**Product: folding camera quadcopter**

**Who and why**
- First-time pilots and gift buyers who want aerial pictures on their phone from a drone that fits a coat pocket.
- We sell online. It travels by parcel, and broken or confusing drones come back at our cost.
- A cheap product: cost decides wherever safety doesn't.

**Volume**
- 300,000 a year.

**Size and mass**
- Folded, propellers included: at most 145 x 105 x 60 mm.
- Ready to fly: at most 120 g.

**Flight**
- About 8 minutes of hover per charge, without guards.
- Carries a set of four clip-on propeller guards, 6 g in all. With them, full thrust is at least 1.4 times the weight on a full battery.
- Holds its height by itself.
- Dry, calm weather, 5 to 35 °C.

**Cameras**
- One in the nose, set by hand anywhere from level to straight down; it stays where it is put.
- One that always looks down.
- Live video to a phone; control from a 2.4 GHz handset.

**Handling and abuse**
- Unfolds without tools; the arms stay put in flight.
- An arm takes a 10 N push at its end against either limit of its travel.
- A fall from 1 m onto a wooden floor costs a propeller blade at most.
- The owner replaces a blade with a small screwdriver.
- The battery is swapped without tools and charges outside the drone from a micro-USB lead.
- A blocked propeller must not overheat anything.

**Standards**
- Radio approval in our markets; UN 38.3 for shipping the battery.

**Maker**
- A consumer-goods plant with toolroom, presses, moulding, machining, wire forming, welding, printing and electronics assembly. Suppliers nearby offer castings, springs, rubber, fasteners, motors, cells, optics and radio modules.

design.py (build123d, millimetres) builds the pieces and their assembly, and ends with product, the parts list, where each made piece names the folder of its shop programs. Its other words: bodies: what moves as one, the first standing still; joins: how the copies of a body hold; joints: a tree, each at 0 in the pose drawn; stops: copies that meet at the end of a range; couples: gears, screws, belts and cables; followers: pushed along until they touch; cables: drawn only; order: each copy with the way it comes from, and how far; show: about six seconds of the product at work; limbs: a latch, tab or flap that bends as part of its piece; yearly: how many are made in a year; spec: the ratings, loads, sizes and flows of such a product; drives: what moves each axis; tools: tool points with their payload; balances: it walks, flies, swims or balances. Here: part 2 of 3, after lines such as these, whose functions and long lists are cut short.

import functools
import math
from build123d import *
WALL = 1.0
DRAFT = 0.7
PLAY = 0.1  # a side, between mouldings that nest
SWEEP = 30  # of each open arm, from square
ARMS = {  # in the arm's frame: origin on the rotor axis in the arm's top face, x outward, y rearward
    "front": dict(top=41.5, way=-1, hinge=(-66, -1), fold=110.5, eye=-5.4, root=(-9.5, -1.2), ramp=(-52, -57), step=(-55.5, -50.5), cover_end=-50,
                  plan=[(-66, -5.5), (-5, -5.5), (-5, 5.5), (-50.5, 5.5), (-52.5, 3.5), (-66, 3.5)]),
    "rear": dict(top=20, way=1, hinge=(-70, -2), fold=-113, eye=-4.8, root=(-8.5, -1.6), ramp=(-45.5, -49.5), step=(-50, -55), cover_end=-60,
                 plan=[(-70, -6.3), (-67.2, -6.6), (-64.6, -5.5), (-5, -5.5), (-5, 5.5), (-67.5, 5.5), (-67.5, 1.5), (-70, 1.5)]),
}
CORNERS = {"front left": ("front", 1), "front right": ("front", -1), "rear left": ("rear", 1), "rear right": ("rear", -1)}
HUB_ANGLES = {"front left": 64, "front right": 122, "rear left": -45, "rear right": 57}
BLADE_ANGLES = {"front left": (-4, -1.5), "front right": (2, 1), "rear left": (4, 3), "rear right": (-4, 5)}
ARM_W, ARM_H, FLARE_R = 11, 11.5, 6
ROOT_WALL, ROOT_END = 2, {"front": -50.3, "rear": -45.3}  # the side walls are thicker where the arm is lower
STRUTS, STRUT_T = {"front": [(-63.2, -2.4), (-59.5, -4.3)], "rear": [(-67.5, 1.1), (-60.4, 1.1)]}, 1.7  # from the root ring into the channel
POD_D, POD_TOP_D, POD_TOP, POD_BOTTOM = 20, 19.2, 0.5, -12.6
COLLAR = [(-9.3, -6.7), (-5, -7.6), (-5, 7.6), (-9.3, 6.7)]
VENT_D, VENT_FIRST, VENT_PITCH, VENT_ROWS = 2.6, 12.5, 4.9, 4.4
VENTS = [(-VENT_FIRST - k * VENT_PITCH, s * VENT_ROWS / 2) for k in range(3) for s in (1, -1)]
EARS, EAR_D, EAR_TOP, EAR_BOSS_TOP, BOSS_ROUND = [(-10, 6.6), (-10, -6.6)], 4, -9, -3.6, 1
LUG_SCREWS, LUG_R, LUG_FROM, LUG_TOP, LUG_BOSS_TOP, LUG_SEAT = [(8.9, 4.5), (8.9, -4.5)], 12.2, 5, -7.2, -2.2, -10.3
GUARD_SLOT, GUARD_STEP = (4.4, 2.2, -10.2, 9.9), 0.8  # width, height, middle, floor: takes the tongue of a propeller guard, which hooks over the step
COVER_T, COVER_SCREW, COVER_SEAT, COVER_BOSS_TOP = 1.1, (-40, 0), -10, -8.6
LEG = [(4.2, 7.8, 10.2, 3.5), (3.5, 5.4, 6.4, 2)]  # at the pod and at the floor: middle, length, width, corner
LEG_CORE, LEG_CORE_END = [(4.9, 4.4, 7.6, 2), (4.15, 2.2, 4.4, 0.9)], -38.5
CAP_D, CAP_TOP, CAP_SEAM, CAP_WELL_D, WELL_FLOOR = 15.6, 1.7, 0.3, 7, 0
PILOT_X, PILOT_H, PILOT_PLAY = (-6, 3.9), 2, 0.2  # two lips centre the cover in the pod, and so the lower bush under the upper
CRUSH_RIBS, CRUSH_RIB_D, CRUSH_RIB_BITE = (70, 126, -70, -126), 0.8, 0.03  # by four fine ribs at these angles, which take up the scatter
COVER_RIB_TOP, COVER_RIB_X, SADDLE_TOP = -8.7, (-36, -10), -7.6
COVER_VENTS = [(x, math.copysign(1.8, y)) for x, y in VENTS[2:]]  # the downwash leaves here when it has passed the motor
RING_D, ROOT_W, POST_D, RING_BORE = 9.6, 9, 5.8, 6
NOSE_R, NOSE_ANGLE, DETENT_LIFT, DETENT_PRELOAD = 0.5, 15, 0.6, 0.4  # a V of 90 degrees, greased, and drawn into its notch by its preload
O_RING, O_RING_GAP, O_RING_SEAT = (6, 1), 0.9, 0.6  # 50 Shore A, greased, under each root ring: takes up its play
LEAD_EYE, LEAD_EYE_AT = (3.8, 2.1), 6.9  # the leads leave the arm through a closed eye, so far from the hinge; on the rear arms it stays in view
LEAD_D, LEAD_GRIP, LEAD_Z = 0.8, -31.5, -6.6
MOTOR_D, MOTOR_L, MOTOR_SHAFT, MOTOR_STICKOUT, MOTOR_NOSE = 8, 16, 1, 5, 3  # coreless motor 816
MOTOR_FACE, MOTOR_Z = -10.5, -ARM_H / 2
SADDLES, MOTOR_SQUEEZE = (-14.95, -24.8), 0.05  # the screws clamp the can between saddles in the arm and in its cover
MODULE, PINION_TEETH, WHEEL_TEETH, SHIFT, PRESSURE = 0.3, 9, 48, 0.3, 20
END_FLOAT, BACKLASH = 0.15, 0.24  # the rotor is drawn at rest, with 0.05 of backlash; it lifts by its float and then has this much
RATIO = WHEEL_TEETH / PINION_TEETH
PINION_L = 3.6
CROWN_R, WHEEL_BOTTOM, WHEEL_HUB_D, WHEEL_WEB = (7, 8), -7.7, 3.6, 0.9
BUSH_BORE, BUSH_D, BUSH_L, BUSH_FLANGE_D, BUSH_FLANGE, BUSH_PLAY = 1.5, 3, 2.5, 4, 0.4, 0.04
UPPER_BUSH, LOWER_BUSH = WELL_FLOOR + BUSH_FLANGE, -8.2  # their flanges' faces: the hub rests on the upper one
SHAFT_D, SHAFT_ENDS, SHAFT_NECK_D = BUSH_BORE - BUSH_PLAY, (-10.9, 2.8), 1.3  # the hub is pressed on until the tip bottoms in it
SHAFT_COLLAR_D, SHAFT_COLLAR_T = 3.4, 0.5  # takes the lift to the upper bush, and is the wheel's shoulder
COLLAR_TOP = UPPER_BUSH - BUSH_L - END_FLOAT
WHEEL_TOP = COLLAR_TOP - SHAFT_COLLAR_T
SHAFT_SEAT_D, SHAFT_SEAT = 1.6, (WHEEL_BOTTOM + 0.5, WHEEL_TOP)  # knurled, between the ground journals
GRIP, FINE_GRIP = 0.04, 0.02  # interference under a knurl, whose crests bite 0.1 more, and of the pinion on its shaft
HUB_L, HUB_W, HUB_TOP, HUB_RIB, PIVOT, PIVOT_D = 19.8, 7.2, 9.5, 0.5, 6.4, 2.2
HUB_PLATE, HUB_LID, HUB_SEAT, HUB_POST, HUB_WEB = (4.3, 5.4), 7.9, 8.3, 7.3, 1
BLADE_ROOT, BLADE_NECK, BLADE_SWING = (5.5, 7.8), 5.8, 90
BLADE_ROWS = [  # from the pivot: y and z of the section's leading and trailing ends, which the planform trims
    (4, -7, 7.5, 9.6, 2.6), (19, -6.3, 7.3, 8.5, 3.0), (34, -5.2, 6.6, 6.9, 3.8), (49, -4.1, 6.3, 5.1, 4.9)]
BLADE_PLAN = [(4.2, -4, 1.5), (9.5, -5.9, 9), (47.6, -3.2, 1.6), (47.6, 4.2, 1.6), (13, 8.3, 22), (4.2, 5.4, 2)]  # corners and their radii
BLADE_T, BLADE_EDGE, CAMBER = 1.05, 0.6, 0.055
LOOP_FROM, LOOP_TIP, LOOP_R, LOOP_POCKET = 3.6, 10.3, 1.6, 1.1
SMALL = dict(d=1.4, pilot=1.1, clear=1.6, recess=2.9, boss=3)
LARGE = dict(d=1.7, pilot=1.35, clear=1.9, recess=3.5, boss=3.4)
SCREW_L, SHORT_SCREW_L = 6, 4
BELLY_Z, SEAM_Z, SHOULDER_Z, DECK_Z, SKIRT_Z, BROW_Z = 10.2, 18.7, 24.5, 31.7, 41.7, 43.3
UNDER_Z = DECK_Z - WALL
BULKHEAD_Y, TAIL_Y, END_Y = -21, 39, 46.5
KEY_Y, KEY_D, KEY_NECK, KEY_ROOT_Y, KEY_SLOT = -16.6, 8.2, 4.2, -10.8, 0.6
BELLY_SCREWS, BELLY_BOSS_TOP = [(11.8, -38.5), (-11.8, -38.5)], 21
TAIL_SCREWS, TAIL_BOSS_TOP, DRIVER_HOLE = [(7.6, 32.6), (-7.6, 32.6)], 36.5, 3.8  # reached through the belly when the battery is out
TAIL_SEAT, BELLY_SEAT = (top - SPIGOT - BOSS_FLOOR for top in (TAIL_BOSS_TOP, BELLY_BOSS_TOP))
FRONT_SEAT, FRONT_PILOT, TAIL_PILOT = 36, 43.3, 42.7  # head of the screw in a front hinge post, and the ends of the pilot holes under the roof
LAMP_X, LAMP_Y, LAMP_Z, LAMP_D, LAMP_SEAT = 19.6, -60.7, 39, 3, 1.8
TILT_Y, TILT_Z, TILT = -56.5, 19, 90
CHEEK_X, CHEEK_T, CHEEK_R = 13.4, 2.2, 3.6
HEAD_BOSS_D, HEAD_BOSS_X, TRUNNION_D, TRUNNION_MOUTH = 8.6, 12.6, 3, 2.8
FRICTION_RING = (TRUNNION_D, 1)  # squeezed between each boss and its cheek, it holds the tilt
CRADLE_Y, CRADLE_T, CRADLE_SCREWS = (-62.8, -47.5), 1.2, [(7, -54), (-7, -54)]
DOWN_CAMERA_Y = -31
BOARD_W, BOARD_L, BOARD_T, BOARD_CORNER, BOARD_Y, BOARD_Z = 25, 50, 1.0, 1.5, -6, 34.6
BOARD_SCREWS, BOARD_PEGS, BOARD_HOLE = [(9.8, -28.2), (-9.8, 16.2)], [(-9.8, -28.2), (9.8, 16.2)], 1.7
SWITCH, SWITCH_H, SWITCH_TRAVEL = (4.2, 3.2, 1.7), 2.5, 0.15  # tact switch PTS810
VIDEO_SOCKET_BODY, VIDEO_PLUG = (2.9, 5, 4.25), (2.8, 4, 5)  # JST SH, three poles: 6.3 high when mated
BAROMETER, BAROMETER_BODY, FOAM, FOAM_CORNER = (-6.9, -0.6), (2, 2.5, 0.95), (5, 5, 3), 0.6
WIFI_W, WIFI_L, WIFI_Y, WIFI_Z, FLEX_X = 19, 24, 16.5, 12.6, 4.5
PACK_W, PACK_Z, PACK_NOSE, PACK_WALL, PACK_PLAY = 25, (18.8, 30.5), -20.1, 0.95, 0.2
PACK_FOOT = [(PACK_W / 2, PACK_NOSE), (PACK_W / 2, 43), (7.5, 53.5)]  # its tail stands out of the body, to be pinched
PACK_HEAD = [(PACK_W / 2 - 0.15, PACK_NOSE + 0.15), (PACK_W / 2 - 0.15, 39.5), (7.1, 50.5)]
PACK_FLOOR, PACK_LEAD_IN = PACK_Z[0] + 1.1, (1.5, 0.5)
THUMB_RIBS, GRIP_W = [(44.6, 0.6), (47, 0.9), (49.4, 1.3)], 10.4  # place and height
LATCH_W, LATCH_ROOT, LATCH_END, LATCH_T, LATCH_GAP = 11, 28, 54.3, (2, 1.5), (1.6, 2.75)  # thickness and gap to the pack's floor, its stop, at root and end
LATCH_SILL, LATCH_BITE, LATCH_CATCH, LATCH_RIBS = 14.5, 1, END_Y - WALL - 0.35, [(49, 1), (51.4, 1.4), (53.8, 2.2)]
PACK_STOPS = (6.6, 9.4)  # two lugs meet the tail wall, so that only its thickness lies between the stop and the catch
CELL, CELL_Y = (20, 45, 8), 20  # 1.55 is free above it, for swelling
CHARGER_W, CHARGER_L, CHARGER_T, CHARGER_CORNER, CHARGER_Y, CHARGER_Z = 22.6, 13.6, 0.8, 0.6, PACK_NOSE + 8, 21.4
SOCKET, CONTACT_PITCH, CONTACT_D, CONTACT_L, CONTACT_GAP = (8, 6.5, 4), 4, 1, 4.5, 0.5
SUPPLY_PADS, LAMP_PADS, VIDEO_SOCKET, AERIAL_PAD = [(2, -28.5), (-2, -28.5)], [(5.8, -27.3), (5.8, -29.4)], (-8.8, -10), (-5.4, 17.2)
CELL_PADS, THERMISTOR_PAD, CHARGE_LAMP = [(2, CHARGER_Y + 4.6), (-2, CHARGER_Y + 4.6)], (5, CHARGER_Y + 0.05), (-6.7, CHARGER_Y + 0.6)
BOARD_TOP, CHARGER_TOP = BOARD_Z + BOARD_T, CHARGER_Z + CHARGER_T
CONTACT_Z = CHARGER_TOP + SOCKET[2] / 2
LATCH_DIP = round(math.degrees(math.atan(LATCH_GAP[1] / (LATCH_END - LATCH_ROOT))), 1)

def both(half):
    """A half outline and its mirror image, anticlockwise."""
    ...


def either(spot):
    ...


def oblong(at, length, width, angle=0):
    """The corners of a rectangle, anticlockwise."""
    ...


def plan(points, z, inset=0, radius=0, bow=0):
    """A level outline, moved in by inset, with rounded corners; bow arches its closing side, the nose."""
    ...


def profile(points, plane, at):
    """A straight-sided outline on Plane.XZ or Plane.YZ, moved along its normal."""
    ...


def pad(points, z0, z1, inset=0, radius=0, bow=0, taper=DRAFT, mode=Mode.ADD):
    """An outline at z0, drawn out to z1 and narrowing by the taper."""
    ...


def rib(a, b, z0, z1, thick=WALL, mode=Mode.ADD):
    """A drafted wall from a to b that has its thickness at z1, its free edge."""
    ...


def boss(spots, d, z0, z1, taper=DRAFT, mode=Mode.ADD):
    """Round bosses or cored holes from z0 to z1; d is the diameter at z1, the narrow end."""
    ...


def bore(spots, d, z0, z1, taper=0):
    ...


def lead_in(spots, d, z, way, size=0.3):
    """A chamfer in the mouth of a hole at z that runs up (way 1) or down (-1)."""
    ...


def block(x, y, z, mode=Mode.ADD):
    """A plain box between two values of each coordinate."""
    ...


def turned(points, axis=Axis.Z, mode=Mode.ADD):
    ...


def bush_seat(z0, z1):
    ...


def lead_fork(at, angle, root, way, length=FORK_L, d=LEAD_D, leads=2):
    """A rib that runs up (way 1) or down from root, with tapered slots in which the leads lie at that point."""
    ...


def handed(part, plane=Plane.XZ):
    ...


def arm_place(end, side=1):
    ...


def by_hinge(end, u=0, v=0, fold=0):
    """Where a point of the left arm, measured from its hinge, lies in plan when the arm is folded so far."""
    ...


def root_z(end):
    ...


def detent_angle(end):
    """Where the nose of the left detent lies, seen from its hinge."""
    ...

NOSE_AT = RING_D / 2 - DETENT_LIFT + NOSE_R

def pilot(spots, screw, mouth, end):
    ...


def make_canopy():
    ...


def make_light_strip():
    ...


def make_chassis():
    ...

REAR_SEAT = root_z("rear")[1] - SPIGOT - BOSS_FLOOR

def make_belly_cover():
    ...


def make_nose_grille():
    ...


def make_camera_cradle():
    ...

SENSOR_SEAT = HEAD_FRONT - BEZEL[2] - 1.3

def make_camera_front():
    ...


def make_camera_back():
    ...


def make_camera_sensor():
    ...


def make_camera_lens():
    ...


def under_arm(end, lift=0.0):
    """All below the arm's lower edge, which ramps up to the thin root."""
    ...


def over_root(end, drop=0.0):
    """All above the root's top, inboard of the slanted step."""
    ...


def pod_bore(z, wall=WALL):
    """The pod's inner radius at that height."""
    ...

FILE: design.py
def arm_room(end, wall):
    """The channel in the arm, and the room in its pod and under the pod's cap."""
    hinge, ceiling, tower = ARMS[end]["hinge"], POD_TOP - CAP_SEAM - wall, BUSH_D / 2 + wall + 0.1
    cap, well, foot = CAP_D / 2 - wall, CAP_WELL_D / 2 + wall, COLLAR_TOP + END_FLOAT + PLAY + WALL - wall
    with BuildPart() as room:
        pad(ARMS[end]["plan"], -ARM_H - 1, -wall, wall - 0.08)
        pad(oblong((ROOT_END[end] - 20, 0), 40, 30), 0, -ARM_H - 2, mode=Mode.SUBTRACT)
        pad(ARMS[end]["plan"], -ARM_H - 1, -wall, wall + ROOT_WALL - WALL - 0.08)
        add(over_root(end, wall), mode=Mode.SUBTRACT)
        bore([hinge], RING_D + 2 * (wall - WALL) - 0.4, 0, -ARM_H - 2, DRAFT)
        block((-90, hinge[0] + 3.7), (-12, 12), (-20, 2), Mode.SUBTRACT)
        turned([(0, -ARM_H - 1), (pod_bore(-ARM_H - 1, wall), -ARM_H - 1), (pod_bore(ceiling, wall), ceiling), (cap + 0.1, ceiling), (cap - 0.1, CAP_TOP - wall), (well + 0.1, CAP_TOP - wall),
                (well - 0.1, WELL_FLOOR - wall), (tower + 0.1, WELL_FLOOR - wall), (tower, foot), (0, foot)])
        bore(LUG_SCREWS, SMALL["boss"] + 2 * (wall - WALL), POD_TOP, LUG_TOP, DRAFT)
    return room.part


def detent_notches(end):
    """The ring's two V notches: open and folded."""
    arm, apex = ARMS[end], NOSE_AT - NOSE_R * math.sqrt(2)
    for fold in (0, arm["fold"]):
        turn = detent_angle(end) - arm["way"] * SWEEP - fold
        middle = Vector(*arm["hinge"]) + Vector(apex + math.sqrt(2), 0).rotate(Axis.Z, turn)
        pad(oblong(tuple(middle)[:2], 2, 2, turn + 45), arm["root"][0] + O_RING_SEAT, 0, radius=0.3)


def lead_eye(end, reach=ARM_W, mode=Mode.SUBTRACT):
    arm = ARMS[end]
    with BuildSketch(Plane.XZ.offset(arm["way"] * 1.1 - arm["hinge"][1])) as eye:
        with Locations((arm["hinge"][0] + LEAD_EYE_AT, arm["eye"])):
            SlotOverall(*LEAD_EYE)
    extrude(eye.sketch, amount=arm["way"] * reach, taper=-DRAFT, mode=mode)


def arm_notches(end):
    """Cut up from the arm's lower edge: for the cover's ears and lug, the O-ring and the detent."""
    arm = ARMS[end]
    with BuildPart() as notches:
        pad(oblong((EARS[0][0], 0), EAR_D + 2 * PLAY, 2 * EARS[0][1] + EAR_D + 2), -ARM_H - 1, EAR_TOP, radius=1, taper=0)
        pad(oblong((LUG_FROM - PLAY + 5, 0), 10, 24), LUG_TOP, -ARM_H - 1, taper=-DRAFT)
        boss([arm["hinge"]], RING_D + 0.1, -ARM_H - 1, arm["root"][0] + O_RING_SEAT, 5)
        detent_notches(end)
    return notches.part


@functools.cache
def make_arm(end):
    size = ARMS[end]
    (low, high), hinge, inner = size["root"], size["hinge"], ARM_W / 2 - WALL / 2
    cap, well = CAP_D / 2, CAP_WELL_D / 2
    with BuildPart() as domes:
        for spots, z0, z1 in ((EARS, EAR_TOP, EAR_BOSS_TOP), (LUG_SCREWS, LUG_TOP, LUG_BOSS_TOP)):
            boss(spots, SMALL["boss"], z0, z1, 1.5)
            fillet(domes.edges().filter_by_position(Axis.Z, z1 - 0.01, z1 + 0.01), BOSS_ROUND)
    with BuildPart() as pod:
        turned([(0, -ARM_H), (POD_D / 2, -ARM_H), (POD_TOP_D / 2, POD_TOP), (0, POD_TOP)])
        fillet(pod.edges().sort_by(Axis.Z)[-1], 0.4)
        turned([(well + 0.1, CAP_TOP), (well, WELL_FLOOR), (cap + 0.05, WELL_FLOOR), (cap, CAP_TOP)])
        fillet(pod.faces().sort_by(Axis.Z)[-1].edges(), 0.45)
    with BuildPart() as arm:
        pad(size["plan"], -ARM_H, 0, -0.08)
        chamfer([e for e in arm.faces().sort_by(Axis.Z)[-1].edges() if e.length > 30], 0.25)
        add(over_root(end), mode=Mode.SUBTRACT)
        if end == "rear":
            fillet(arm.edges().sort_by_distance((*size["plan"][2], MOTOR_Z))[0], FLARE_R)
        boss([hinge], RING_D, high, low + O_RING_SEAT, -DRAFT)
        add([pod.part, domes.part])
        pad(COLLAR, -ARM_H, POD_TOP - 0.05, radius=0.5)
        add(arm_room(end, WALL), mode=Mode.SUBTRACT)
        rib(*STRUTS[end], high - WALL / 2, low, STRUT_T)
        extrude(under_arm(end), amount=20, both=True, mode=Mode.SUBTRACT)
        add(arm_notches(end), mode=Mode.SUBTRACT)
        for x in SADDLES:
            rib((x, -inner), (x, inner), -WALL / 2, MOTOR_Z)
        with BuildSketch(Plane.YZ.offset(MOTOR_FACE)):
            with Locations((0, MOTOR_Z)):
                Circle(MOTOR_D / 2)
        extrude(amount=-MOTOR_L, mode=Mode.SUBTRACT)
        for x in (MOTOR_FACE + 0.55, MOTOR_FACE - MOTOR_L - 0.55):  # the can lies between these
            rib((x, -inner), (x, inner), -WALL / 2, MOTOR_Z + MOTOR_NOSE / 2 + 0.9)
        lead_fork((LEAD_GRIP, 0, LEAD_Z), 90, -WALL / 2, -1, 2 * inner)
        boss([COVER_SCREW], SMALL["boss"], -WALL / 2, COVER_BOSS_TOP)
        pilot([COVER_SCREW], SMALL, COVER_BOSS_TOP, -WALL)
        pilot(EARS, SMALL, EAR_TOP, -ARM_H + SCREW_L + 0.7)
        pilot(LUG_SCREWS, SMALL, LUG_TOP, LUG_SEAT + SCREW_L + 0.7)
        bore(VENTS, VENT_D, -WALL, 0)
        turned([(0, WELL_FLOOR), (well, WELL_FLOOR), (well + 0.1, CAP_TOP), (0, CAP_TOP)], mode=Mode.SUBTRACT)
        turned([(cap + 0.05, POD_TOP), (cap + 0.06, POD_TOP - CAP_SEAM), (cap + CAP_SEAM, POD_TOP - CAP_SEAM), (cap + CAP_SEAM + 0.1, POD_TOP)], mode=Mode.SUBTRACT)
        bush_seat(WELL_FLOOR, COLLAR_TOP)
        lead_eye(end)
        bore([hinge], RING_BORE, low, high, DRAFT)
        lead_in([hinge], RING_BORE + 0.15, low + O_RING_SEAT, 1)
    return arm.part


make_front_arm_left = lambda: make_arm("front")
make_rear_arm_left = lambda: make_arm("rear")
make_front_arm_right = lambda: handed(make_arm("front"))
make_rear_arm_right = lambda: handed(make_arm("rear"))


def lug_outline(z):
    with BuildSketch(Plane.XY.offset(z)) as lug:
        Circle(LUG_R)
        Polygon((LUG_FROM, -8.65), (13, -6.2), (13, 6.2), (LUG_FROM, 8.65), align=None, mode=Mode.INTERSECT)
        fillet(lug.vertices().filter_by(lambda v: v.X > 8), 2)
    return lug.sketch


def guard_slot(reach, mode):
    width, height, z, floor = GUARD_SLOT
    return block((floor, reach), (-width / 2, width / 2), (z - height / 2, z + height / 2), mode)


@functools.cache
def make_cover(end):
    """Closes an arm from below, clamps its motor and carries the rotor shaft's lower bush; the front ones have the legs."""
    half, floor = ARM_W / 2 - WALL - PLAY / 2, -ARM_H + COVER_T
    with BuildPart() as strip:
        extrude(under_arm(end, COVER_T), amount=half, both=True)
        extrude(under_arm(end), amount=half, both=True, mode=Mode.SUBTRACT)
        block((ARMS[end]["cover_end"], -7), (-half, half), (-ARM_H, 0), Mode.INTERSECT)
        for side in (1, -1):
            block((-90, ROOT_END[end] + 2 * PLAY), (side * (half + WALL - ROOT_WALL), side * ARM_W), (-ARM_H, 0), Mode.SUBTRACT)
    with BuildPart() as lips:
        rim, top = lambda z: (pod_bore(z) - PILOT_PLAY, z), -ARM_H + PILOT_H
        turned([rim(-ARM_H), rim(top - 0.5), (rim(top)[0] - 0.3, top), (rim(top)[0] - WALL, top), (rim(top)[0] - WALL - 0.1, -ARM_H)])
        block(PILOT_X, (-POD_D, POD_D), (-ARM_H, top), Mode.INTERSECT)
        ribs = [tuple(Vector(pod_bore(top - 0.8) + CRUSH_RIB_BITE - CRUSH_RIB_D / 2, 0).rotate(Axis.Z, angle))[:2] for angle in CRUSH_RIBS]
        boss(ribs, CRUSH_RIB_D, -ARM_H, top - 0.8, 1.9)
        boss(ribs, 0.2, top - 0.8, top - 0.25, 28)
    with BuildPart() as cradle:
        for x in SADDLES:
            rib((x, PLAY - half), (x, half - PLAY), floor - 0.5, SADDLE_TOP)
        with BuildSketch(Plane.YZ.offset(MOTOR_FACE)):
            with Locations((0, MOTOR_Z + MOTOR_SQUEEZE)):
                Circle(MOTOR_D / 2)
        extrude(amount=-MOTOR_L, mode=Mode.SUBTRACT)
        for side in (1, -1):
            rib(*((x, side * (half - 0.65)) for x in COVER_RIB_X), floor - 0.5, COVER_RIB_TOP, 1.2)
            rib((EARS[0][0], side * (half - 0.9)), (EARS[0][0], side * EARS[0][1]), floor - 0.5, EAR_TOP - PLAY, 2.6)
    with BuildPart() as cover:
        turned([(0, POD_BOTTOM), (POD_D / 2 - 0.4, POD_BOTTOM), (POD_D / 2, POD_BOTTOM + 0.4), (POD_D / 2, -ARM_H), (0, -ARM_H)])
        extrude(lug_outline(-ARM_H), amount=POD_BOTTOM + ARM_H, taper=8)
        extrude(lug_outline(-ARM_H), amount=LUG_TOP + ARM_H, taper=DRAFT)
        bore([(0, 0)], POD_D - 2 * WALL, LUG_TOP, -ARM_H, DRAFT)
        boss(LUG_SCREWS, SMALL["recess"] + 1.9, -ARM_H, LUG_TOP)
        add([strip.part, lips.part, cradle.part])
        block((EARS[0][0] - EAR_D / 2, EARS[0][0] + EAR_D / 2), (EARS[1][1], EARS[0][1]), (-ARM_H, floor))
        boss(EARS, EAR_D, -ARM_H, EAR_TOP, 0)
        boss([COVER_SCREW], SMALL["recess"] + 2, floor, COVER_BOSS_TOP, 0)
        boss([(0, 0)], BUSH_D + 2, -ARM_H, LOWER_BUSH - BUSH_FLANGE)
        if end == "front":
            section = lambda row, z: plan(oblong((row[0], 0), *row[1:3]), z, radius=row[3])
            loft([section(LEG[0], POD_BOTTOM), section(LEG[1], -ARMS[end]["top"])], ruled=True)
            fillet(cover.faces().sort_by(Axis.Z)[0].edges(), 1.3)
            loft([section(LEG_CORE[0], -ARM_H), section(LEG_CORE[1], LEG_CORE_END)], ruled=True, mode=Mode.SUBTRACT)
        bush_seat(LOWER_BUSH - BUSH_FLANGE, -ARM_H)
        bore(COVER_VENTS, VENT_D, -ARM_H, floor)
        bore([COVER_SCREW], SMALL["recess"], -ARM_H, COVER_SEAT)
        bore(LUG_SCREWS, SMALL["recess"], POD_BOTTOM, LUG_SEAT, DRAFT)
        bore(EARS, SMALL["recess"], POD_BOTTOM, -ARM_H)
        bore([COVER_SCREW, *EARS, *LUG_SCREWS], SMALL["clear"], POD_BOTTOM, LUG_TOP)
        guard_slot(LUG_R + 1, Mode.SUBTRACT)
        block((POD_D / 2 + PLAY, LUG_R + 1), (-GUARD_SLOT[0] / 2, GUARD_SLOT[0] / 2), (LUG_TOP - GUARD_STEP, LUG_TOP), Mode.SUBTRACT)
    return cover.part


make_front_arm_cover = lambda: make_cover("front")
make_rear_arm_cover = lambda: make_cover("rear")


# ---- Rotor drive ----
def tooth_half_angle(radius):
    """Half the angle of a pinion tooth at that radius."""
    involute = lambda a: math.tan(a) - a
    pressure, pitch_r = math.radians(PRESSURE), MODULE * PINION_TEETH / 2
    base = pitch_r * math.cos(pressure)
    return MODULE * (math.pi / 2 + 2 * SHIFT * math.tan(pressure)) / (2 * pitch_r) + involute(pressure) - involute(math.acos(min(base / radius, 1)))


PINION_R = MODULE * PINION_TEETH / 2
PINION_ROOT, PINION_TIP = PINION_R - (1.25 - SHIFT) * MODULE, PINION_R + (1 + SHIFT) * MODULE
PINION_BASE = PINION_R * math.cos(math.radians(PRESSURE))


@functools.cache
def make_pinion():
    flank = [PINION_BASE, (PINION_BASE + PINION_TIP) / 2, PINION_TIP]
    at = lambda r, side: (r * math.cos(tooth_half_angle(r)), side * r * math.sin(tooth_half_angle(r)))
    with BuildSketch() as tooth:
        with BuildLine():
            for side in (1, -1):
                ThreePointArc(*(at(r, side) for r in flank))
            Line(at(PINION_TIP, 1), at(PINION_TIP, -1))
            Polyline(at(PINION_BASE, 1), (0, 0), at(PINION_BASE, -1))
        make_face()
    with BuildPart() as pinion:
        with BuildSketch():
            Circle(PINION_ROOT)
            with PolarLocations(0, PINION_TEETH):
                add(tooth.sketch)
        extrude(amount=PINION_L)
        bore([(0, 0)], MOTOR_SHAFT - FINE_GRIP, 0, PINION_L)
        lead_in([(0, 0)], MOTOR_SHAFT - FINE_GRIP, 0, 1, 0.15)
    return pinion.part


CROWN_ROOT, CROWN_TIP = MOTOR_Z + PINION_TIP + 0.3 * MODULE, MOTOR_Z + PINION_ROOT + 0.2 * MODULE


def crown_section(radius):
    """Across a crown tooth: at each radius it is the rack that rolls on the pinion there, with the rotor lifted."""
    rolling = radius / RATIO
    flank = math.sqrt(rolling ** 2 - PINION_BASE ** 2) / PINION_BASE
    thick = 2 * math.pi * radius / WHEEL_TEETH - 2 * rolling * tooth_half_angle(rolling) - BACKLASH
    half = lambda z: thick / 2 + (z + END_FLOAT - MOTOR_Z - rolling) * flank
    return profile([(-half(CROWN_TIP), CROWN_TIP), (half(CROWN_TIP), CROWN_TIP), (half(CROWN_ROOT), CROWN_ROOT), (-half(CROWN_ROOT), CROWN_ROOT)], Plane.YZ, radius)


@functools.cache
def make_crown_wheel():
    hole, hub, top = (SHAFT_SEAT_D - GRIP) / 2, WHEEL_HUB_D / 2, WHEEL_TOP
    with BuildPart() as tooth:
        loft([crown_section(r) for r in CROWN_R], ruled=True)
    with BuildPart() as wheel:
        turned([(hole, WHEEL_BOTTOM), (hub - 0.1, WHEEL_BOTTOM), (hub, top - WHEEL_WEB), (CROWN_R[0] - 0.2, top - WHEEL_WEB), (CROWN_R[0] - 0.1, CROWN_ROOT),
                (CROWN_R[1] + 0.1, CROWN_ROOT), (CROWN_R[1] + 0.1, top), (hole + 0.2, top), (hole, top - 0.2)])
        with PolarLocations(0, WHEEL_TEETH, 180 / WHEEL_TEETH):
            add(tooth.part)
        with BuildSketch(Plane.XY.offset(top)):
            with PolarLocations(4.4, 6):
                Circle(1.6)
        extrude(amount=-WHEEL_WEB, mode=Mode.SUBTRACT)
    return wheel.part


def shaft_profile(journal):
    """With journals of that diameter, below the wheel's seat and above the collar."""
    (foot, top), r, seat, neck, collar = SHAFT_ENDS, journal / 2, SHAFT_SEAT_D / 2, SHAFT_NECK_D / 2, SHAFT_COLLAR_D / 2
    step = [(r, SHAFT_SEAT[0]), (seat, SHAFT_SEAT[0])] if journal < SHAFT_SEAT_D else []
    cone = lambda z, way: (r, z + way * (r - neck) * 2)
    return [(0, foot), (neck, foot), cone(foot, 1), *step, (seat, WHEEL_TOP), (collar, WHEEL_TOP), (collar, COLLAR_TOP), (r, COLLAR_TOP),
            cone(UPPER_BUSH, -1), (neck, UPPER_BUSH), (neck, top - 0.2), (neck - 0.1, top), (0, top)]


@functools.cache
def make_rotor_shaft(journal=SHAFT_D):
    with BuildPart() as shaft:
        turned(shaft_profile(journal))
    return shaft.part


@functools.cache
def make_bush():
    hole = BUSH_BORE / 2
    with BuildPart() as bush:
        turned([(hole, 0), (BUSH_FLANGE_D / 2, 0), (BUSH_FLANGE_D / 2, BUSH_FLANGE), (BUSH_D / 2, BUSH_FLANGE), (BUSH_D / 2, BUSH_L - 0.2), (BUSH_D / 2 - 0.2, BUSH_L), (hole, BUSH_L)])
    return bush.part


@functools.cache
def make_motor():
    with BuildPart() as can:
        boss([(0, 0)], MOTOR_D, -MOTOR_L, 0, 0)
        fillet(can.edges().group_by(Axis.Z)[-1], 0.4)
        boss([(0, 0)], MOTOR_NOSE, 0, 0.5, 0)
        bore([(0, 0)], MOTOR_D - 1, -MOTOR_L, -MOTOR_L + 0.4)
        bore([(0, 0)], MOTOR_SHAFT + 0.06, -MOTOR_L + 2, 0.5)
    return can.part


@functools.cache
def make_motor_shaft():
    with BuildPart() as shaft:
        boss([(0, 0)], MOTOR_SHAFT, -MOTOR_L + 2.1, MOTOR_STICKOUT, 0)
        chamfer(shaft.edges().group_by(Axis.Z)[-1], 0.1)
    return shaft.part


# ---- Propeller ----
PIVOTS = [(PIVOT, 0), (-PIVOT, 0)]
STOP_WALL, STOP_WALL_Y = (2 * PIVOT - BLADE_NECK - 0.04, 1.2), 2.8  # its ends stop both blades


@functools.cache
def make_hub():
    with BuildPart() as hub:
        with BuildSketch(Plane.XY.offset(HUB_PLATE[0])):
            SlotOverall(HUB_L - 0.4, HUB_W - 0.2)
        extrude(amount=HUB_PLATE[1] - HUB_PLATE[0])
        fillet(hub.faces().sort_by(Axis.Z)[0].edges(), 0.4)
        boss([(0, 0)], 4.2, HUB_PLATE[0], UPPER_BUSH, 3)
        boss([(0, 0)], SMALL["boss"] + 0.3, HUB_PLATE[1], HUB_POST, 0)
        with BuildSketch(Plane.XY.offset(HUB_PLATE[1])):
            with GridLocations(1, 2 * STOP_WALL_Y, 1, 2):
                SlotOverall(*STOP_WALL)
        extrude(amount=HUB_LID - HUB_PLATE[1])
        boss(PIVOTS, PIVOT_D, HUB_PLATE[1], HUB_LID, 0)
        boss(PIVOTS, PIVOT_D - 0.4, HUB_LID, HUB_TOP - 0.6, 3)
        bore([(0, 0)], SHAFT_NECK_D - FINE_GRIP, UPPER_BUSH, SHAFT_ENDS[1])
        lead_in([(0, 0)], SHAFT_NECK_D - FINE_GRIP, UPPER_BUSH, 1, 0.15)
        pilot([(0, 0)], SMALL, HUB_POST, SHAFT_ENDS[1] + HUB_WEB)
    return hub.part

@functools.cache
def make_hub_plate():
    with BuildPart() as plate:
        with BuildSketch(Plane.XY.offset(HUB_LID)):
            SlotOverall(HUB_L, HUB_W)
        extrude(amount=HUB_TOP - HUB_LID)
        fillet(plate.faces().sort_by(Axis.Z)[-1].edges(), 0.3)
        with BuildSketch(Plane.XY.offset(HUB_TOP)):
            SlotOverall(HUB_L - 1.6, HUB_W - 1.6)
            Circle(SMALL["recess"] / 2 + 0.7, mode=Mode.SUBTRACT)
            Rectangle(HUB_L, 0.6, mode=Mode.SUBTRACT)
            with Locations(PIVOTS):
                Circle(PIVOT_D / 2 + 0.6, mode=Mode.SUBTRACT)
                Rectangle(0.6, HUB_W, mode=Mode.SUBTRACT)
        extrude(amount=-HUB_RIB, mode=Mode.SUBTRACT)
        boss([(0, 0)], SMALL["recess"] + 1.2, HUB_LID, HUB_POST, 0)
        bore([(0, 0)], SMALL["recess"], HUB_TOP, HUB_SEAT)
        bore([(0, 0)], SMALL["clear"], HUB_POST, HUB_SEAT)
        bore(PIVOTS, PIVOT_D - 0.2, HUB_LID, HUB_TOP)
    return plate.part


def camber_line(row, rise=0.0, edge=0.0):
    """Leading edge, crest and trailing edge of a blade section."""
    _, y0, z0, y1, z1 = row
    return (y0, z0 + edge), (0.55 * y0 + 0.45 * y1, 0.55 * z0 + 0.45 * z1 + CAMBER * (y1 - y0) + rise), (y1, z1 + edge)


def aerofoil(row):
    upper, lower = (camber_line(row, s * BLADE_T / 2, s * BLADE_EDGE / 2) for s in (1, -1))
    with BuildSketch(Plane.YZ.offset(row[0])) as section:
        with BuildLine():
            ThreePointArc(*upper)
            Line(upper[2], lower[2])
            ThreePointArc(*lower[::-1])
            Line(lower[0], upper[0])
        make_face()
    return section.sketch


def blade_loop(z, inset=0.0, start=0.0):
    half, tip = BLADE_NECK / 2 - inset, LOOP_TIP - 1.2 * inset
    with BuildSketch(Plane.XY.offset(z)) as loop:
        with BuildLine():
            Polyline((LOOP_FROM, half), (start, half), (start, -half), (LOOP_FROM, -half))
            for side in (1, -1):
                TangentArc((LOOP_FROM, side * half), (tip, 0), tangent=(1, 0))
        make_face()
        fillet(loop.vertices().sort_by(Axis.X)[-1], LOOP_R - inset)
    return loop.sketch


@functools.cache
def make_blade_a():
    """Turns clockwise, seen from above."""
    with BuildPart() as blade:
        loft([aerofoil(row) for row in BLADE_ROWS])
        with BuildSketch() as planform:
            Polygon([corner[:2] for corner in BLADE_PLAN], align=None)
            for x, y, radius in BLADE_PLAN:
                fillet(planform.vertices().sort_by_distance((x, y, 0))[0], radius)
        extrude(amount=HUB_TOP, mode=Mode.INTERSECT)
        extrude(blade_loop(BLADE_ROOT[0]), amount=BLADE_ROOT[1] - BLADE_ROOT[0])
        boss([(0, 0)], BLADE_NECK, *BLADE_ROOT, 0)
        extrude(blade_loop(BLADE_ROOT[1] - LOOP_POCKET, 0.9, 2.8), amount=2, mode=Mode.SUBTRACT)
        bore([(0, 0)], PIVOT_D + 0.25, *BLADE_ROOT)
    return blade.part


make_blade_b = lambda: handed(make_blade_a())


# ---- Battery cartridge ----
def pack_body(wall=0.0):
    with BuildPart() as pack:
        loft([plan(both(PACK_FOOT), PACK_FLOOR - wall, wall, 1.4 - wall), plan(both(PACK_HEAD), PACK_Z[1] - wall, wall, 1.4 - wall)], ruled=True)
    return pack.part


USB_Y, USB_W, USB_H = CHARGER_Y, 8.6, 3.4  # opening for a micro-USB B plug
INLET, INLET_DEEP = (5, 7.5, 2.5), 0.3  # its mouth lies so far inside the case's side


def pack_notches():
    with BuildPart() as notches:
        pad(oblong((0, PACK_NOSE), SOCKET[0] + 2 * PLAY, 4), CONTACT_Z + SOCKET[2] / 2 + PLAY, PACK_FLOOR - 1, taper=-1)
        pad(oblong((PACK_W / 2, USB_Y), 4, USB_W), CHARGER_TOP + USB_H, PACK_FLOOR - 1, taper=-1)
    return notches.part


@functools.cache
def make_battery_case():
    top = PACK_Z[1]
    with BuildPart() as case:
        add(pack_body())
        fillet(case.faces().sort_by(Axis.Z)[-1].edges(), 0.5)
        add([pack_body(PACK_WALL), pack_notches()], mode=Mode.SUBTRACT)
        bore([CHARGE_LAMP], 2.5, top - PACK_WALL, top)  # shows the charging lamp
        for y, high in THUMB_RIBS:
            pad(oblong((0, y), GRIP_W, 1.1), top, top + high, radius=0.4, taper=3)
    return case.part


CHARGER_PEGS, CHARGER_HOLE = [(-9.3, CHARGER_Y + side * 4.8) for side in (-1, 1)], 1.5


def latch_z(y, under=False):
    """The latch's top, or its underside, at that place."""
    along = lambda ends: ends[0] + (ends[1] - ends[0]) * (y - LATCH_ROOT) / (LATCH_END - LATCH_ROOT)
    return PACK_Z[0] - along(LATCH_GAP) - under * along(LATCH_T)


def latch_gap(end, width, mode):
    """Between the latch and the pack's floor, round at the root."""
    with BuildSketch(Plane.YZ) as gap:
        with BuildLine():
            ends = (LATCH_ROOT + LATCH_GAP[0] / 2, PACK_Z[0]), (LATCH_ROOT + LATCH_GAP[0] / 2, latch_z(LATCH_ROOT + LATCH_GAP[0] / 2))
            Polyline(ends[0], (end, PACK_Z[0]), (end, latch_z(end)), ends[1])
            ThreePointArc(ends[1], (LATCH_ROOT, PACK_Z[0] - LATCH_GAP[0] / 2), ends[0])
        make_face()
    extrude(gap.sketch, amount=width / 2, both=True, mode=mode)


@functools.cache
def make_battery_floor():
    """Carries the latch, which a finger presses up while the thumb lies on the case: the floor is between it and the cell."""
    under, heel, barb = PACK_Z[0], LATCH_ROOT - 2, LATCH_SILL - LATCH_BITE
    low = lambda y: (y, latch_z(y, True))
    with BuildPart() as latch:
        side_view = [(heel - 0.1, under), (heel, low(LATCH_ROOT)[1] + 0.2), low(LATCH_ROOT), low(LATCH_CATCH - 3.6), (LATCH_CATCH - 0.6, barb), (LATCH_CATCH, barb), low(LATCH_CATCH), low(LATCH_END), (LATCH_END, under)]
        extrude(profile(side_view, Plane.YZ, 0), amount=LATCH_W / 2, both=True)
        pad(oblong((0, LATCH_ROOT), LATCH_W, 80), under, barb - 1, mode=Mode.INTERSECT)
        latch_gap(LATCH_END + 1, LATCH_W + 1, Mode.SUBTRACT)
        for y, high in LATCH_RIBS:
            pad(oblong((0, y - 0.15), GRIP_W, 1.1), low(y)[1] + 0.3, low(y)[1] - high, radius=0.4, taper=3)
        for x in (-LATCH_W / 2 + 0.1, -WALL / 2, LATCH_W / 2 - WALL - 0.1):
            extrude(profile([(heel - 9, under), (heel + 0.5, under - 2.8), (heel + 0.5, under)], Plane.YZ, x), amount=WALL)
    with BuildPart() as floor:
        pad(both(PACK_FOOT), under, PACK_FLOOR, radius=1.4, taper=0)
        extrude(profile([(PACK_NOSE, under), (PACK_NOSE + PACK_LEAD_IN[0], under), (PACK_NOSE, under + PACK_LEAD_IN[1])], Plane.YZ, 0), amount=PACK_W, both=True, mode=Mode.SUBTRACT)
        add(latch.part)
        for side in (1, -1):  # these carry the board, and locate the case while it is welded
            x = side * (PACK_W / 2 - PACK_WALL - PLAY - WALL / 2)
            for y in (CHARGER_Y - 5.5, CHARGER_Y + 5.5):
                rib((x, y - 0.9), (x, y + 0.9), PACK_FLOOR, CHARGER_Z)
            block([side * x for x in PACK_STOPS], (END_Y, END_Y + 1.4), (under - 2, under))
        rib((-5, PACK_FOOT[2][1] - 2), (5, PACK_FOOT[2][1] - 2), PACK_FLOOR, PACK_FLOOR + 0.8)
        boss(CHARGER_PEGS, 2.4, PACK_FLOOR, CHARGER_Z, 0)
        boss(CHARGER_PEGS, CHARGER_HOLE - 2 * PLAY, CHARGER_Z, CHARGER_TOP + 0.4, 0)
    return floor.part


@functools.cache
def make_cell():
    with BuildPart() as cell:
        pad(oblong((0, 0), *CELL[:2]), 0, CELL[2], taper=0)
        fillet(cell.edges().filter_by(Axis.Y), 1.6)
    return cell.part


@functools.cache
def make_battery_socket():
    with BuildPart() as socket:
        Box(*SOCKET, align=(Align.CENTER, Align.MIN, Align.CENTER))
        with BuildSketch(Plane.XZ):
            with GridLocations(CONTACT_PITCH, 1, 2, 1):
                Circle(CONTACT_D / 2 + 0.02)
        extrude(amount=-CONTACT_L - 0.5, mode=Mode.SUBTRACT)
    return socket.part


@functools.cache
def make_usb_inlet():
    """It stands on the charge board; the origin lies in its mouth, which looks to +x."""
    deep, wide, high = INLET
    with BuildPart() as inlet:
        block((-deep, 0), (-wide / 2, wide / 2), (0, high))
        block((0.8 - deep, 0.1), (0.3 - wide / 2, wide / 2 - 0.3), (0.3, high - 0.3), Mode.SUBTRACT)
        block((0.5 - deep, -0.8), (-1.9, 1.9), (1, 1.6))  # tongue with the contacts
    return inlet.part


@functools.cache
def make_battery_plug():
    """Its two flanges straddle the bulkhead; the origin lies in the bulkhead's rear face."""
    half, high = SOCKET[0] / 2, SOCKET[2] / 2
    with BuildPart() as plug:
        block((-half, half), (-WALL - 0.3, 0), (-high, high))
        block((-half - 1.5, half + 1.5), (-WALL - 2.2, -WALL - 0.25), (-high, high))
        block((-half - 1.5, half + 1.5), (-0.05, PACK_NOSE - CONTACT_GAP - BULKHEAD_Y), (-high, high))
        with BuildSketch(Plane.XZ.offset(WALL + 4)):
            with GridLocations(CONTACT_PITCH, 1, 2, 1):
                Circle(CONTACT_D / 2)
        extrude(amount=BULKHEAD_Y - WALL - 4 - PACK_NOSE - CONTACT_L)
    return plug.part


# ---- Boards and small parts ----
@functools.cache
def make_flight_board():
    with BuildPart() as board:
        pad(oblong((0, 0), BOARD_W, BOARD_L), 0, BOARD_T, radius=BOARD_CORNER, taper=0)
        bore([(x, y - BOARD_Y) for x, y in BOARD_SCREWS + BOARD_PEGS], BOARD_HOLE, 0, BOARD_T)
    return board.part


@functools.cache
def make_charge_board():
    with BuildPart() as board:
        pad(oblong((0, 0), CHARGER_W, CHARGER_L), 0, CHARGER_T, radius=CHARGER_CORNER, taper=0)
        bore([(x, y - CHARGER_Y) for x, y in CHARGER_PEGS], CHARGER_HOLE, 0, CHARGER_T)
    return board.part


@functools.cache
def make_video_board():
    with BuildPart() as module:
        pad(oblong((0, 0), WIFI_W, WIFI_L), 0, 0.8, radius=0.5, taper=0)
        block((-6, 6), (-3, 9), (0.8, 2.6))  # screening can
        for x in (-FLEX_X, FLEX_X):  # sockets of the two flexes
            block((x - 3.8, x + 3.8), (-WIFI_L / 2 + 0.5, -WIFI_L / 2 + 4), (0.8, 2))
    return module.part


@functools.cache
def make_power_switch():
    with BuildPart() as switch:
        Box(*SWITCH, align=(Align.CENTER, Align.CENTER, Align.MIN))
        pad(oblong((0, 0), 2.9, 2.1), 0.9 - SWITCH_TRAVEL, SWITCH[2] - 0.2, radius=0.4, taper=0, mode=Mode.SUBTRACT)
        bore([(0, 0)], 1.9, SWITCH[2] - 0.2, SWITCH[2])
    return switch.part


@functools.cache
def make_switch_button():
    with BuildPart() as button:
        pad(oblong((0, 0), 2.8, 2), 0.9, SWITCH[2] - 0.2, radius=0.4, taper=0)
        boss([(0, 0)], 1.8, SWITCH[2] - 0.2, SWITCH_H, 0)
    return button.part


PLUG_SEAT, PLUG_NOSE = 1.3, (2, 4)


@functools.cache
def make_video_socket():
    with BuildPart() as socket:
        Box(*VIDEO_SOCKET_BODY, align=(Align.CENTER, Align.CENTER, Align.MIN))
        pad(oblong((0, 0), *PLUG_NOSE), PLUG_SEAT, VIDEO_SOCKET_BODY[2], 0.01, taper=0, mode=Mode.SUBTRACT)
    return socket.part


@functools.cache
def make_video_plug():
    with BuildPart() as plug:
        pad(oblong((0, 0), *PLUG_NOSE), PLUG_SEAT, VIDEO_SOCKET_BODY[2] + 0.1, taper=0)
        chamfer(plug.edges().group_by(Axis.Z)[0], 0.2)
        pad(oblong((0, 0), *VIDEO_PLUG[:2]), VIDEO_SOCKET_BODY[2] + 0.1, PLUG_SEAT + VIDEO_PLUG[2], taper=0)
    return plug.part


@functools.cache
def make_barometer():
    with BuildPart() as sensor:
        Box(*BAROMETER_BODY, align=(Align.CENTER, Align.CENTER, Align.MIN))
        bore([(0.4, 0.7)], 0.3, BAROMETER_BODY[2] - 0.2, BAROMETER_BODY[2])
    return sensor.part


@functools.cache
def make_barometer_foam():
    with BuildPart() as foam:
        pad(oblong((0, 0), *FOAM[:2]), 0, FOAM[2], radius=FOAM_CORNER, taper=0)
    return foam.part


@functools.cache
def make_o_ring(hole, cord):
    with BuildPart() as ring:
        Torus((hole + cord) / 2, cord / 2)
    return ring.part


@functools.cache
def make_lamp():
    with BuildPart() as lamp:
        boss([(0, 0)], LAMP_D, 1, 5.2, 0)
        fillet(lamp.edges().group_by(Axis.Z)[-1], LAMP_D / 2 - 0.05)
        boss([(0, 0)], 3.8, 0, 1, 0)
        for x in (1.25, -1.25):
            block((x - 0.25, x + 0.25), (-0.25, 0.25), (-4, 0))
    return lamp.part


@functools.cache
def make_screw(d, length):
    """Pan head, cross recess, thread-forming."""
    head, high = 0.95 * d, 0.82 * d
    with BuildPart() as screw:
        turned([(0, -length), (0.15, -length), (d / 2, 0.8 * d - length), (d / 2, 0), (head, 0), (head, 0.58 * high), (0.7 * head, high), (0, high)])
        for angle in (0, 90):
            pad(oblong((0, 0), 1.1 * d, 0.28 * d, angle), high, 0.4 * high, taper=5, mode=Mode.SUBTRACT)
    return screw.part


# ---- Places of the copies ----
UPSIDE_DOWN = Rot(180, 0, 0)
PLACES = {name: arm_place(*corner) for name, corner in CORNERS.items()}
MOTOR_PLACE = Pos(MOTOR_FACE, 0, MOTOR_Z) * Rot(0, 90, 0)
HEAD_PLACE = Pos(0, TILT_Y, TILT_Z) * Rot(90, 0, 0)
SENSOR_PLACES = [HEAD_PLACE * Pos(0, 0, SENSOR_SEAT), Pos(0, DOWN_CAMERA_Y, BELLY_Z + WALL + 0.6) * UPSIDE_DOWN]
HUB_PLACES = {name: Pos(place.position) * Rot(0, 0, HUB_ANGLES[name]) for name, place in PLACES.items()}
BLADE_PLACES = {name: [HUB_PLACES[name] * Rot(0, 0, 180 * k) * Pos(PIVOT, 0) * Rot(0, 0, BLADE_ANGLES[name][k]) for k in (0, 1)] for name in CORNERS}
CLOCKWISE, ANTICLOCKWISE = ("front left", "rear right"), ("front right", "rear left")
ARM_SCREWS = [(*COVER_SCREW, COVER_SEAT), *((*p, -ARM_H) for p in EARS), *((*p, LUG_SEAT) for p in LUG_SCREWS)]
BODY_SCREWS = [(*p, z) for spots, z in ((either(by_hinge("front")), FRONT_SEAT), (TAIL_SCREWS, TAIL_SEAT), (CRADLE_SCREWS, UNDER_Z - CRADLE_T),
                                        (either(by_hinge("rear")), REAR_SEAT), (BELLY_SCREWS, BELLY_SEAT)) for p in spots]

if __name__ == "__main__":
    blade_b = make_blade_b()
    assembly = Compound(children=[
        Location() * make_chassis(),  # Chassis-1
        Location() * make_canopy(),  # Canopy-1
        Location() * make_light_strip(),  # Light strip-1
        Location() * make_belly_cover(),  # Belly cover-1
        Location() * make_nose_grille(),  # Nose grille-1
        *[Pos(x, LAMP_Y, LAMP_Z) * Rot(90, 0, 90) * make_lamp() for x in (LAMP_X, -LAMP_X)],  # Lamp
        Location() * make_camera_cradle(),  # Camera cradle-1
        HEAD_PLACE * make_camera_front(),  # Camera front-1
        HEAD_PLACE * make_camera_back(),  # Camera back-1
        *[Pos(side * (HEAD_BOSS_X + CHEEK_X) / 2, TILT_Y, TILT_Z) * Rot(0, 90, 0) * make_o_ring(*FRICTION_RING) for side in (1, -1)],  # Friction ring
        *[place * make_camera_sensor() for place in SENSOR_PLACES],  # Camera sensor
        *[place * make_camera_lens() for place in SENSOR_PLACES],  # Camera lens
        Pos(0, BOARD_Y, BOARD_Z) * make_flight_board(),  # Flight board-1
        Pos(0, KEY_Y, BOARD_TOP) * make_power_switch(),  # Power switch-1
        Pos(0, KEY_Y, BOARD_TOP) * make_switch_button(),  # Switch button-1
        Pos(*VIDEO_SOCKET, BOARD_TOP) * make_video_socket(),  # Video socket-1
        Pos(*VIDEO_SOCKET, BOARD_TOP) * make_video_plug(),  # Video plug-1
        Pos(*BAROMETER, BOARD_TOP) * make_barometer(),  # Barometer-1
        Pos(*BAROMETER, BOARD_TOP + BAROMETER_BODY[2]) * make_barometer_foam(),  # Barometer foam-1
        Pos(0, WIFI_Y, WIFI_Z) * make_video_board(),  # Video board-1
        Pos(0, BULKHEAD_Y, CONTACT_Z) * make_battery_plug(),  # Battery plug-1
        Location() * make_battery_case(),  # Battery case-1
        Location() * make_battery_floor(),  # Battery floor-1
        Pos(0, CELL_Y, PACK_FLOOR + 0.1) * make_cell(),  # Cell-1
        Pos(0, CHARGER_Y, CHARGER_Z) * make_charge_board(),  # Charge board-1
        Pos(0, PACK_NOSE, CONTACT_Z) * make_battery_socket(),  # Battery socket-1
        Pos(PACK_W / 2 - INLET_DEEP, USB_Y, CHARGER_TOP) * make_usb_inlet(),  # USB inlet-1
        *[Pos(*at, root_z(end)[0] + O_RING_SEAT - O_RING_GAP / 2) * make_o_ring(*O_RING) for end in ARMS for at in either(by_hinge(end))],  # Damping ring
        PLACES["front left"] * make_front_arm_left(),  # Front arm left-1
        PLACES["front right"] * make_front_arm_right(),  # Front arm right-1
        PLACES["rear left"] * make_rear_arm_left(),  # Rear arm left-1
        PLACES["rear right"] * make_rear_arm_right(),  # Rear arm right-1
        *[PLACES[name] * make_front_arm_cover() for name in ("front left", "front right")],  # Front arm cover
        *[PLACES[name] * make_rear_arm_cover() for name in ("rear left", "rear right")],  # Rear arm cover
        *[place * MOTOR_PLACE * make_motor() for place in PLACES.values()],  # Motor
        *[place * MOTOR_PLACE * make_motor_shaft() for place in PLACES.values()],  # Motor shaft
        *[place * MOTOR_PLACE * Pos(0, 0, MOTOR_STICKOUT - PINION_L) * Rot(0, 0, 180) * make_pinion() for place in PLACES.values()],  # Pinion
        *[place * make_crown_wheel() for place in PLACES.values()],  # Crown wheel
        *[place * make_rotor_shaft() for place in PLACES.values()],  # Rotor shaft
        *[place * Pos(0, 0, z) * UPSIDE_DOWN * make_bush() for z in (UPPER_BUSH, LOWER_BUSH) for place in PLACES.values()],  # Bush
        *[place * make_hub() for place in HUB_PLACES.values()],  # Hub
        *[place * make_hub_plate() for place in HUB_PLACES.values()],  # Hub plate
        *[place * make_blade_a() for name in CLOCKWISE for place in BLADE_PLACES[name]],  # Blade A
        *[place * blade_b for name in ANTICLOCKWISE for place in BLADE_PLACES[name]],  # Blade B
        *[place * Pos(0, 0, HUB_SEAT) * make_screw(SMALL["d"], SHORT_SCREW_L) for place in HUB_PLACES.values()],  # Hub screw
        *[place * Pos(*spot) * UPSIDE_DOWN * make_screw(SMALL["d"], SCREW_L) for place in PLACES.values() for spot in ARM_SCREWS],  # Arm screw
        *[Pos(*spot) * UPSIDE_DOWN * make_screw(LARGE["d"], SCREW_L) for spot in BODY_SCREWS],  # Body screw
        *[Pos(*spot, BOARD_TOP) * make_screw(SMALL["d"], SHORT_SCREW_L) for spot in BOARD_SCREWS],  # Board screw
    ])

# ---- The product ----
BLACK, DARK, GREY = "#1e1f21 plastic", "#3a3b3e plastic", "#6c6d70 plastic"
# A crown wheel over its pinion turns as the motor does, seen from its shaft. So the motors are ordered by hand and lead colours, which are the reverse of the usual code.
# Their maker presses the pinion on before the can is closed, while the shaft's tail can stand on an anvil.
MOTOR_NAME = ("coreless motor 8 x 16, shaft 1, 3.7 V, 65000 rpm, 1.8 A running, 6.2 A stalled, with brass pinion fitted, module 0.3, 9 teeth, 3.6 long; "
              "leads to order, seen from the shaft: clockwise with white (plus) and black, anticlockwise with red (plus) and blue")  # two of each hand, listed as one piece
CAMERA_NAME = "CMOS camera module 8 x 8 with lens, 2.8 V, on flex"
SWITCH_NAME = "tact switch PTS810, 4.2 x 3.2 x 2.5, 1.6 N, travel 0.15"


def made(name, material, finish, **more):
    return {name: {"folder": name.lower().replace(" ", "_"), "material": material, "finish": finish, **more}}


pieces = {
    **made("Chassis", "ABS", DARK), **made("Canopy", "ABS", GREY), **made("Light strip", "PC", "#0a6cf0 plastic"), **made("Belly cover", "ABS", DARK),
    **made("Nose grille", "ABS", BLACK), **made("Camera cradle", "ABS", BLACK), **made("Camera front", "ABS", BLACK), **made("Camera back", "ABS", BLACK),
    **made("Front arm left", "ABS", DARK), **made("Front arm right", "ABS", DARK), **made("Rear arm left", "ABS", DARK), **made("Rear arm right", "ABS", DARK),
    **made("Front arm cover", "ABS", DARK), **made("Rear arm cover", "ABS", DARK),
    **made("Crown wheel", "acetal (POM)", "white plastic"), **made("Rotor shaft", "stainless steel 304", "steel"),
    **made("Hub", "ABS", BLACK), **made("Hub plate", "ABS", BLACK), **made("Blade A", "PP", GREY), **made("Blade B", "PP", GREY),
    **made("Battery case", "ABS", BLACK), **made("Battery floor", "ABS", BLACK),
    **made("Flight board", "FR4", "green"), **made("Charge board", "FR4", "green"), **made("Barometer foam", "foam", "black foam"),
    "Motor": {"bought": MOTOR_NAME, "material": "steel, nickel plated", "finish": "nickel", "grams": 3.2},
    "Motor shaft": {"bought": MOTOR_NAME, "material": "stainless steel", "finish": "steel", "grams": 0.12},
    "Pinion": {"bought": MOTOR_NAME, "material": "brass", "finish": "brass", "grams": 0.17},
    "Bush": {"bought": "flanged sintered bronze bush 1.5 x 3 x 2.5, flange 4 x 0.4, oiled", "material": "sintered bronze", "finish": "bronze", "grams": 0.1},
    "Camera sensor": {"bought": CAMERA_NAME, "material": "plastic", "finish": "black plastic", "grams": 0.4},
    "Camera lens": {"bought": CAMERA_NAME, "material": "acrylic", "finish": "clear", "grams": 0.01},
    "Video board": {"bought": "WiFi video module 2.4 GHz for two cameras, 3.7 V 0.9 W, with wire aerial", "material": "FR4", "finish": "green", "grams": 2},
    "Cell": {"bought": "lithium polymer pouch cell 802045, 3.7 V, 600 mAh, 25 C, with protection board and thermistor", "material": "foil pouch, lithium polymer", "finish": "aluminium", "grams": 14},
    "Barometer": {"bought": "pressure sensor BMP280, LGA 2 x 2.5", "material": "steel lid on laminate", "finish": "steel", "grams": 0.01},
    "Power switch": {"bought": SWITCH_NAME, "material": "steel cover on plastic", "finish": "steel", "grams": 0.04},
    "Switch button": {"bought": SWITCH_NAME, "material": "plastic", "finish": "white plastic", "grams": 0.01},
    "Video socket": {"bought": "socket JST BM03B-SRSS-TB, 3 poles, 1 mm pitch, 1 A", "material": "PA6", "finish": "white plastic", "grams": 0.06},
    "Video plug": {"bought": "plug JST SHR-03V-S, 3 poles, 1 mm pitch, keyed, on the video module's lead", "material": "PA6", "finish": "white plastic", "grams": 0.04},
    "Battery socket": {"bought": "battery connector socket, 2 poles, 4 mm pitch, 10 A", "material": "PA6", "finish": "black plastic", "grams": 0.35},
    "Battery plug": {"bought": "battery connector plug, 2 poles, 4 mm pitch, 10 A", "material": "PA6", "finish": "black plastic", "grams": 0.3},
    "USB inlet": {"bought": "micro-USB B socket, surface mounted, 7.5 x 5 x 2.5", "material": "steel shell on plastic", "finish": "steel", "grams": 0.3},
    "Lamp": {"bought": "LED 3", "finish": "clear"}, "Damping ring": {"bought": "ORING 6x1"}, "Friction ring": {"bought": "ORING 3x1"},
    "Hub screw": {"bought": "TAPPING 1.4x4"}, "Arm screw": {"bought": "TAPPING 1.4x6", "finish": "blackened steel"},
    "Body screw": {"bought": "TAPPING 1.7x6", "finish": "blackened steel"}, "Board screw": {"bought": "TAPPING 1.4x4"},
}

RANK = {name: k for k, name in enumerate(CORNERS, 1)}
spot = lambda place, *p: [round(v, 3) for v in (place * Pos(*p)).position]
heading = lambda place, *v: [round(b - a, 5) for a, b in zip(place.position, (place * Pos(*v)).position)]
UP, DOWN = [0, 0, 1], [0, 0, -1]


def copies(name):
    """The copies that make up one corner of the drone."""
    (end, side), k = CORNERS[name], RANK[name]
    hand, pair = ("A", CLOCKWISE) if name in CLOCKWISE else ("B", ANTICLOCKWISE)
    found = {part: f"{part}-{k}" for part in ("Motor", "Motor shaft", "Pinion", "Crown wheel", "Rotor shaft", "Hub", "Hub plate", "Hub screw")}
    return found | {"Arm": f"{end.title()} arm {name.split()[1]}-1", "Cover": f"{end.title()} arm cover-{2 - k % 2}", "Upper bush": f"Bush-{k}", "Lower bush": f"Bush-{k + 4}",
                    "Frame": "Chassis-1" if end == "front" else "Belly cover-1", "Blades": [f"Blade {hand}-{2 * pair.index(name) + n}" for n in (1, 2)],
                    "Screws": [f"Arm screw-{len(ARM_SCREWS) * (k - 1) + n + 1}" for n in range(len(ARM_SCREWS))]}


def stowed(name):
    """Hub across the arm and both blades laid back along it, as they are put before the arm is folded."""
    end, side = CORNERS[name]
    back = PLACES[name].orientation.Z + ARMS[end]["way"] * side * 167
    turn = (back - HUB_ANGLES[name]) % 180 - 90
    swing = 1 if (back - HUB_ANGLES[name] - turn) % 360 < 180 else -1
    return {f"{name} rotor": round(turn, 1), **{f"{name} blade {k + 1}": s * swing * (BLADE_SWING - 1) - BLADE_ANGLES[name][k] for k, s in enumerate((1, -1))}}


def folded(name):
    return {f"{name} arm": abs(ARMS[CORNERS[name][0]]["fold"])}


bodies = {"body": [], "camera": ["Camera front-1", "Camera back-1", "Camera sensor-1", "Camera lens-1", "Friction ring-1", "Friction ring-2"],
          "battery": ["Battery case-1", "Battery floor-1", "Cell-1", "Charge board-1", "Battery socket-1", "USB inlet-1"], "switch button": ["Switch button-1"]}
# The battery case is welded by ultrasound; its seam is drawn as welded, without the ridge that melts
joins = [["Light strip-1", "Canopy-1", "glue"], ["Lamp-1", "Nose grille-1", "glue"], ["Lamp-2", "Nose grille-1", "glue"], ["Camera back-1", "Camera front-1", "glue"],
         *([f"Camera lens-{k}", f"Camera sensor-{k}", "glue"] for k in (1, 2)), ["Camera sensor-1", "Camera front-1", "glue"], ["Camera sensor-2", "Belly cover-1", "glue"],
         ["Video board-1", "Belly cover-1", "glue"], ["Barometer-1", "Flight board-1", "solder"], ["Barometer foam-1", "Barometer-1", "glue"],
         ["Power switch-1", "Flight board-1", "solder"], ["Video socket-1", "Flight board-1", "solder"], ["Video plug-1", "Video socket-1", "press"],
         ["Battery plug-1", "Chassis-1", "glue"], ["Battery case-1", "Battery floor-1", "weld"],
         ["Cell-1", "Battery floor-1", "glue"], ["Charge board-1", "Battery floor-1", "glue"], ["Battery socket-1", "Charge board-1", "solder"],
         ["USB inlet-1", "Charge board-1", "solder"]]
joints = [{"name": "camera tilt", "type": "hinge", "on": "body", "moves": "camera", "at": [0, TILT_Y, TILT_Z], "axis": [1, 0, 0], "range": [0, TILT], "holds_by": ["Friction ring-1", "Camera cradle-1"]},
          {"name": "battery", "type": "slide", "on": "body", "moves": "battery", "at": [0, 0, CONTACT_Z], "axis": [0, 1, 0], "range": [0, 70], "comes_out": True,
           "after": {"battery latch": LATCH_DIP}, "holds_by": ["battery latch", "Belly cover-1"]},
          {"name": "switch button", "type": "slide", "on": "body", "moves": "switch button", "at": [0, KEY_Y, BOARD_TOP + SWITCH[2]], "axis": DOWN, "range": [0, SWITCH_TRAVEL]}]
stops = [{"joint": "camera tilt", "at": 0, "between": ["Camera front-1", "Camera cradle-1"]}, {"joint": "camera tilt", "at": TILT, "between": ["Camera front-1", "Belly cover-1"]},
         {"joint": "battery", "at": 0, "between": ["Battery floor-1", "Belly cover-1"]},
         *({"joint": "switch button", "at": at, "between": ["Switch button-1", "Power switch-1"]} for at in (0, SWITCH_TRAVEL))]
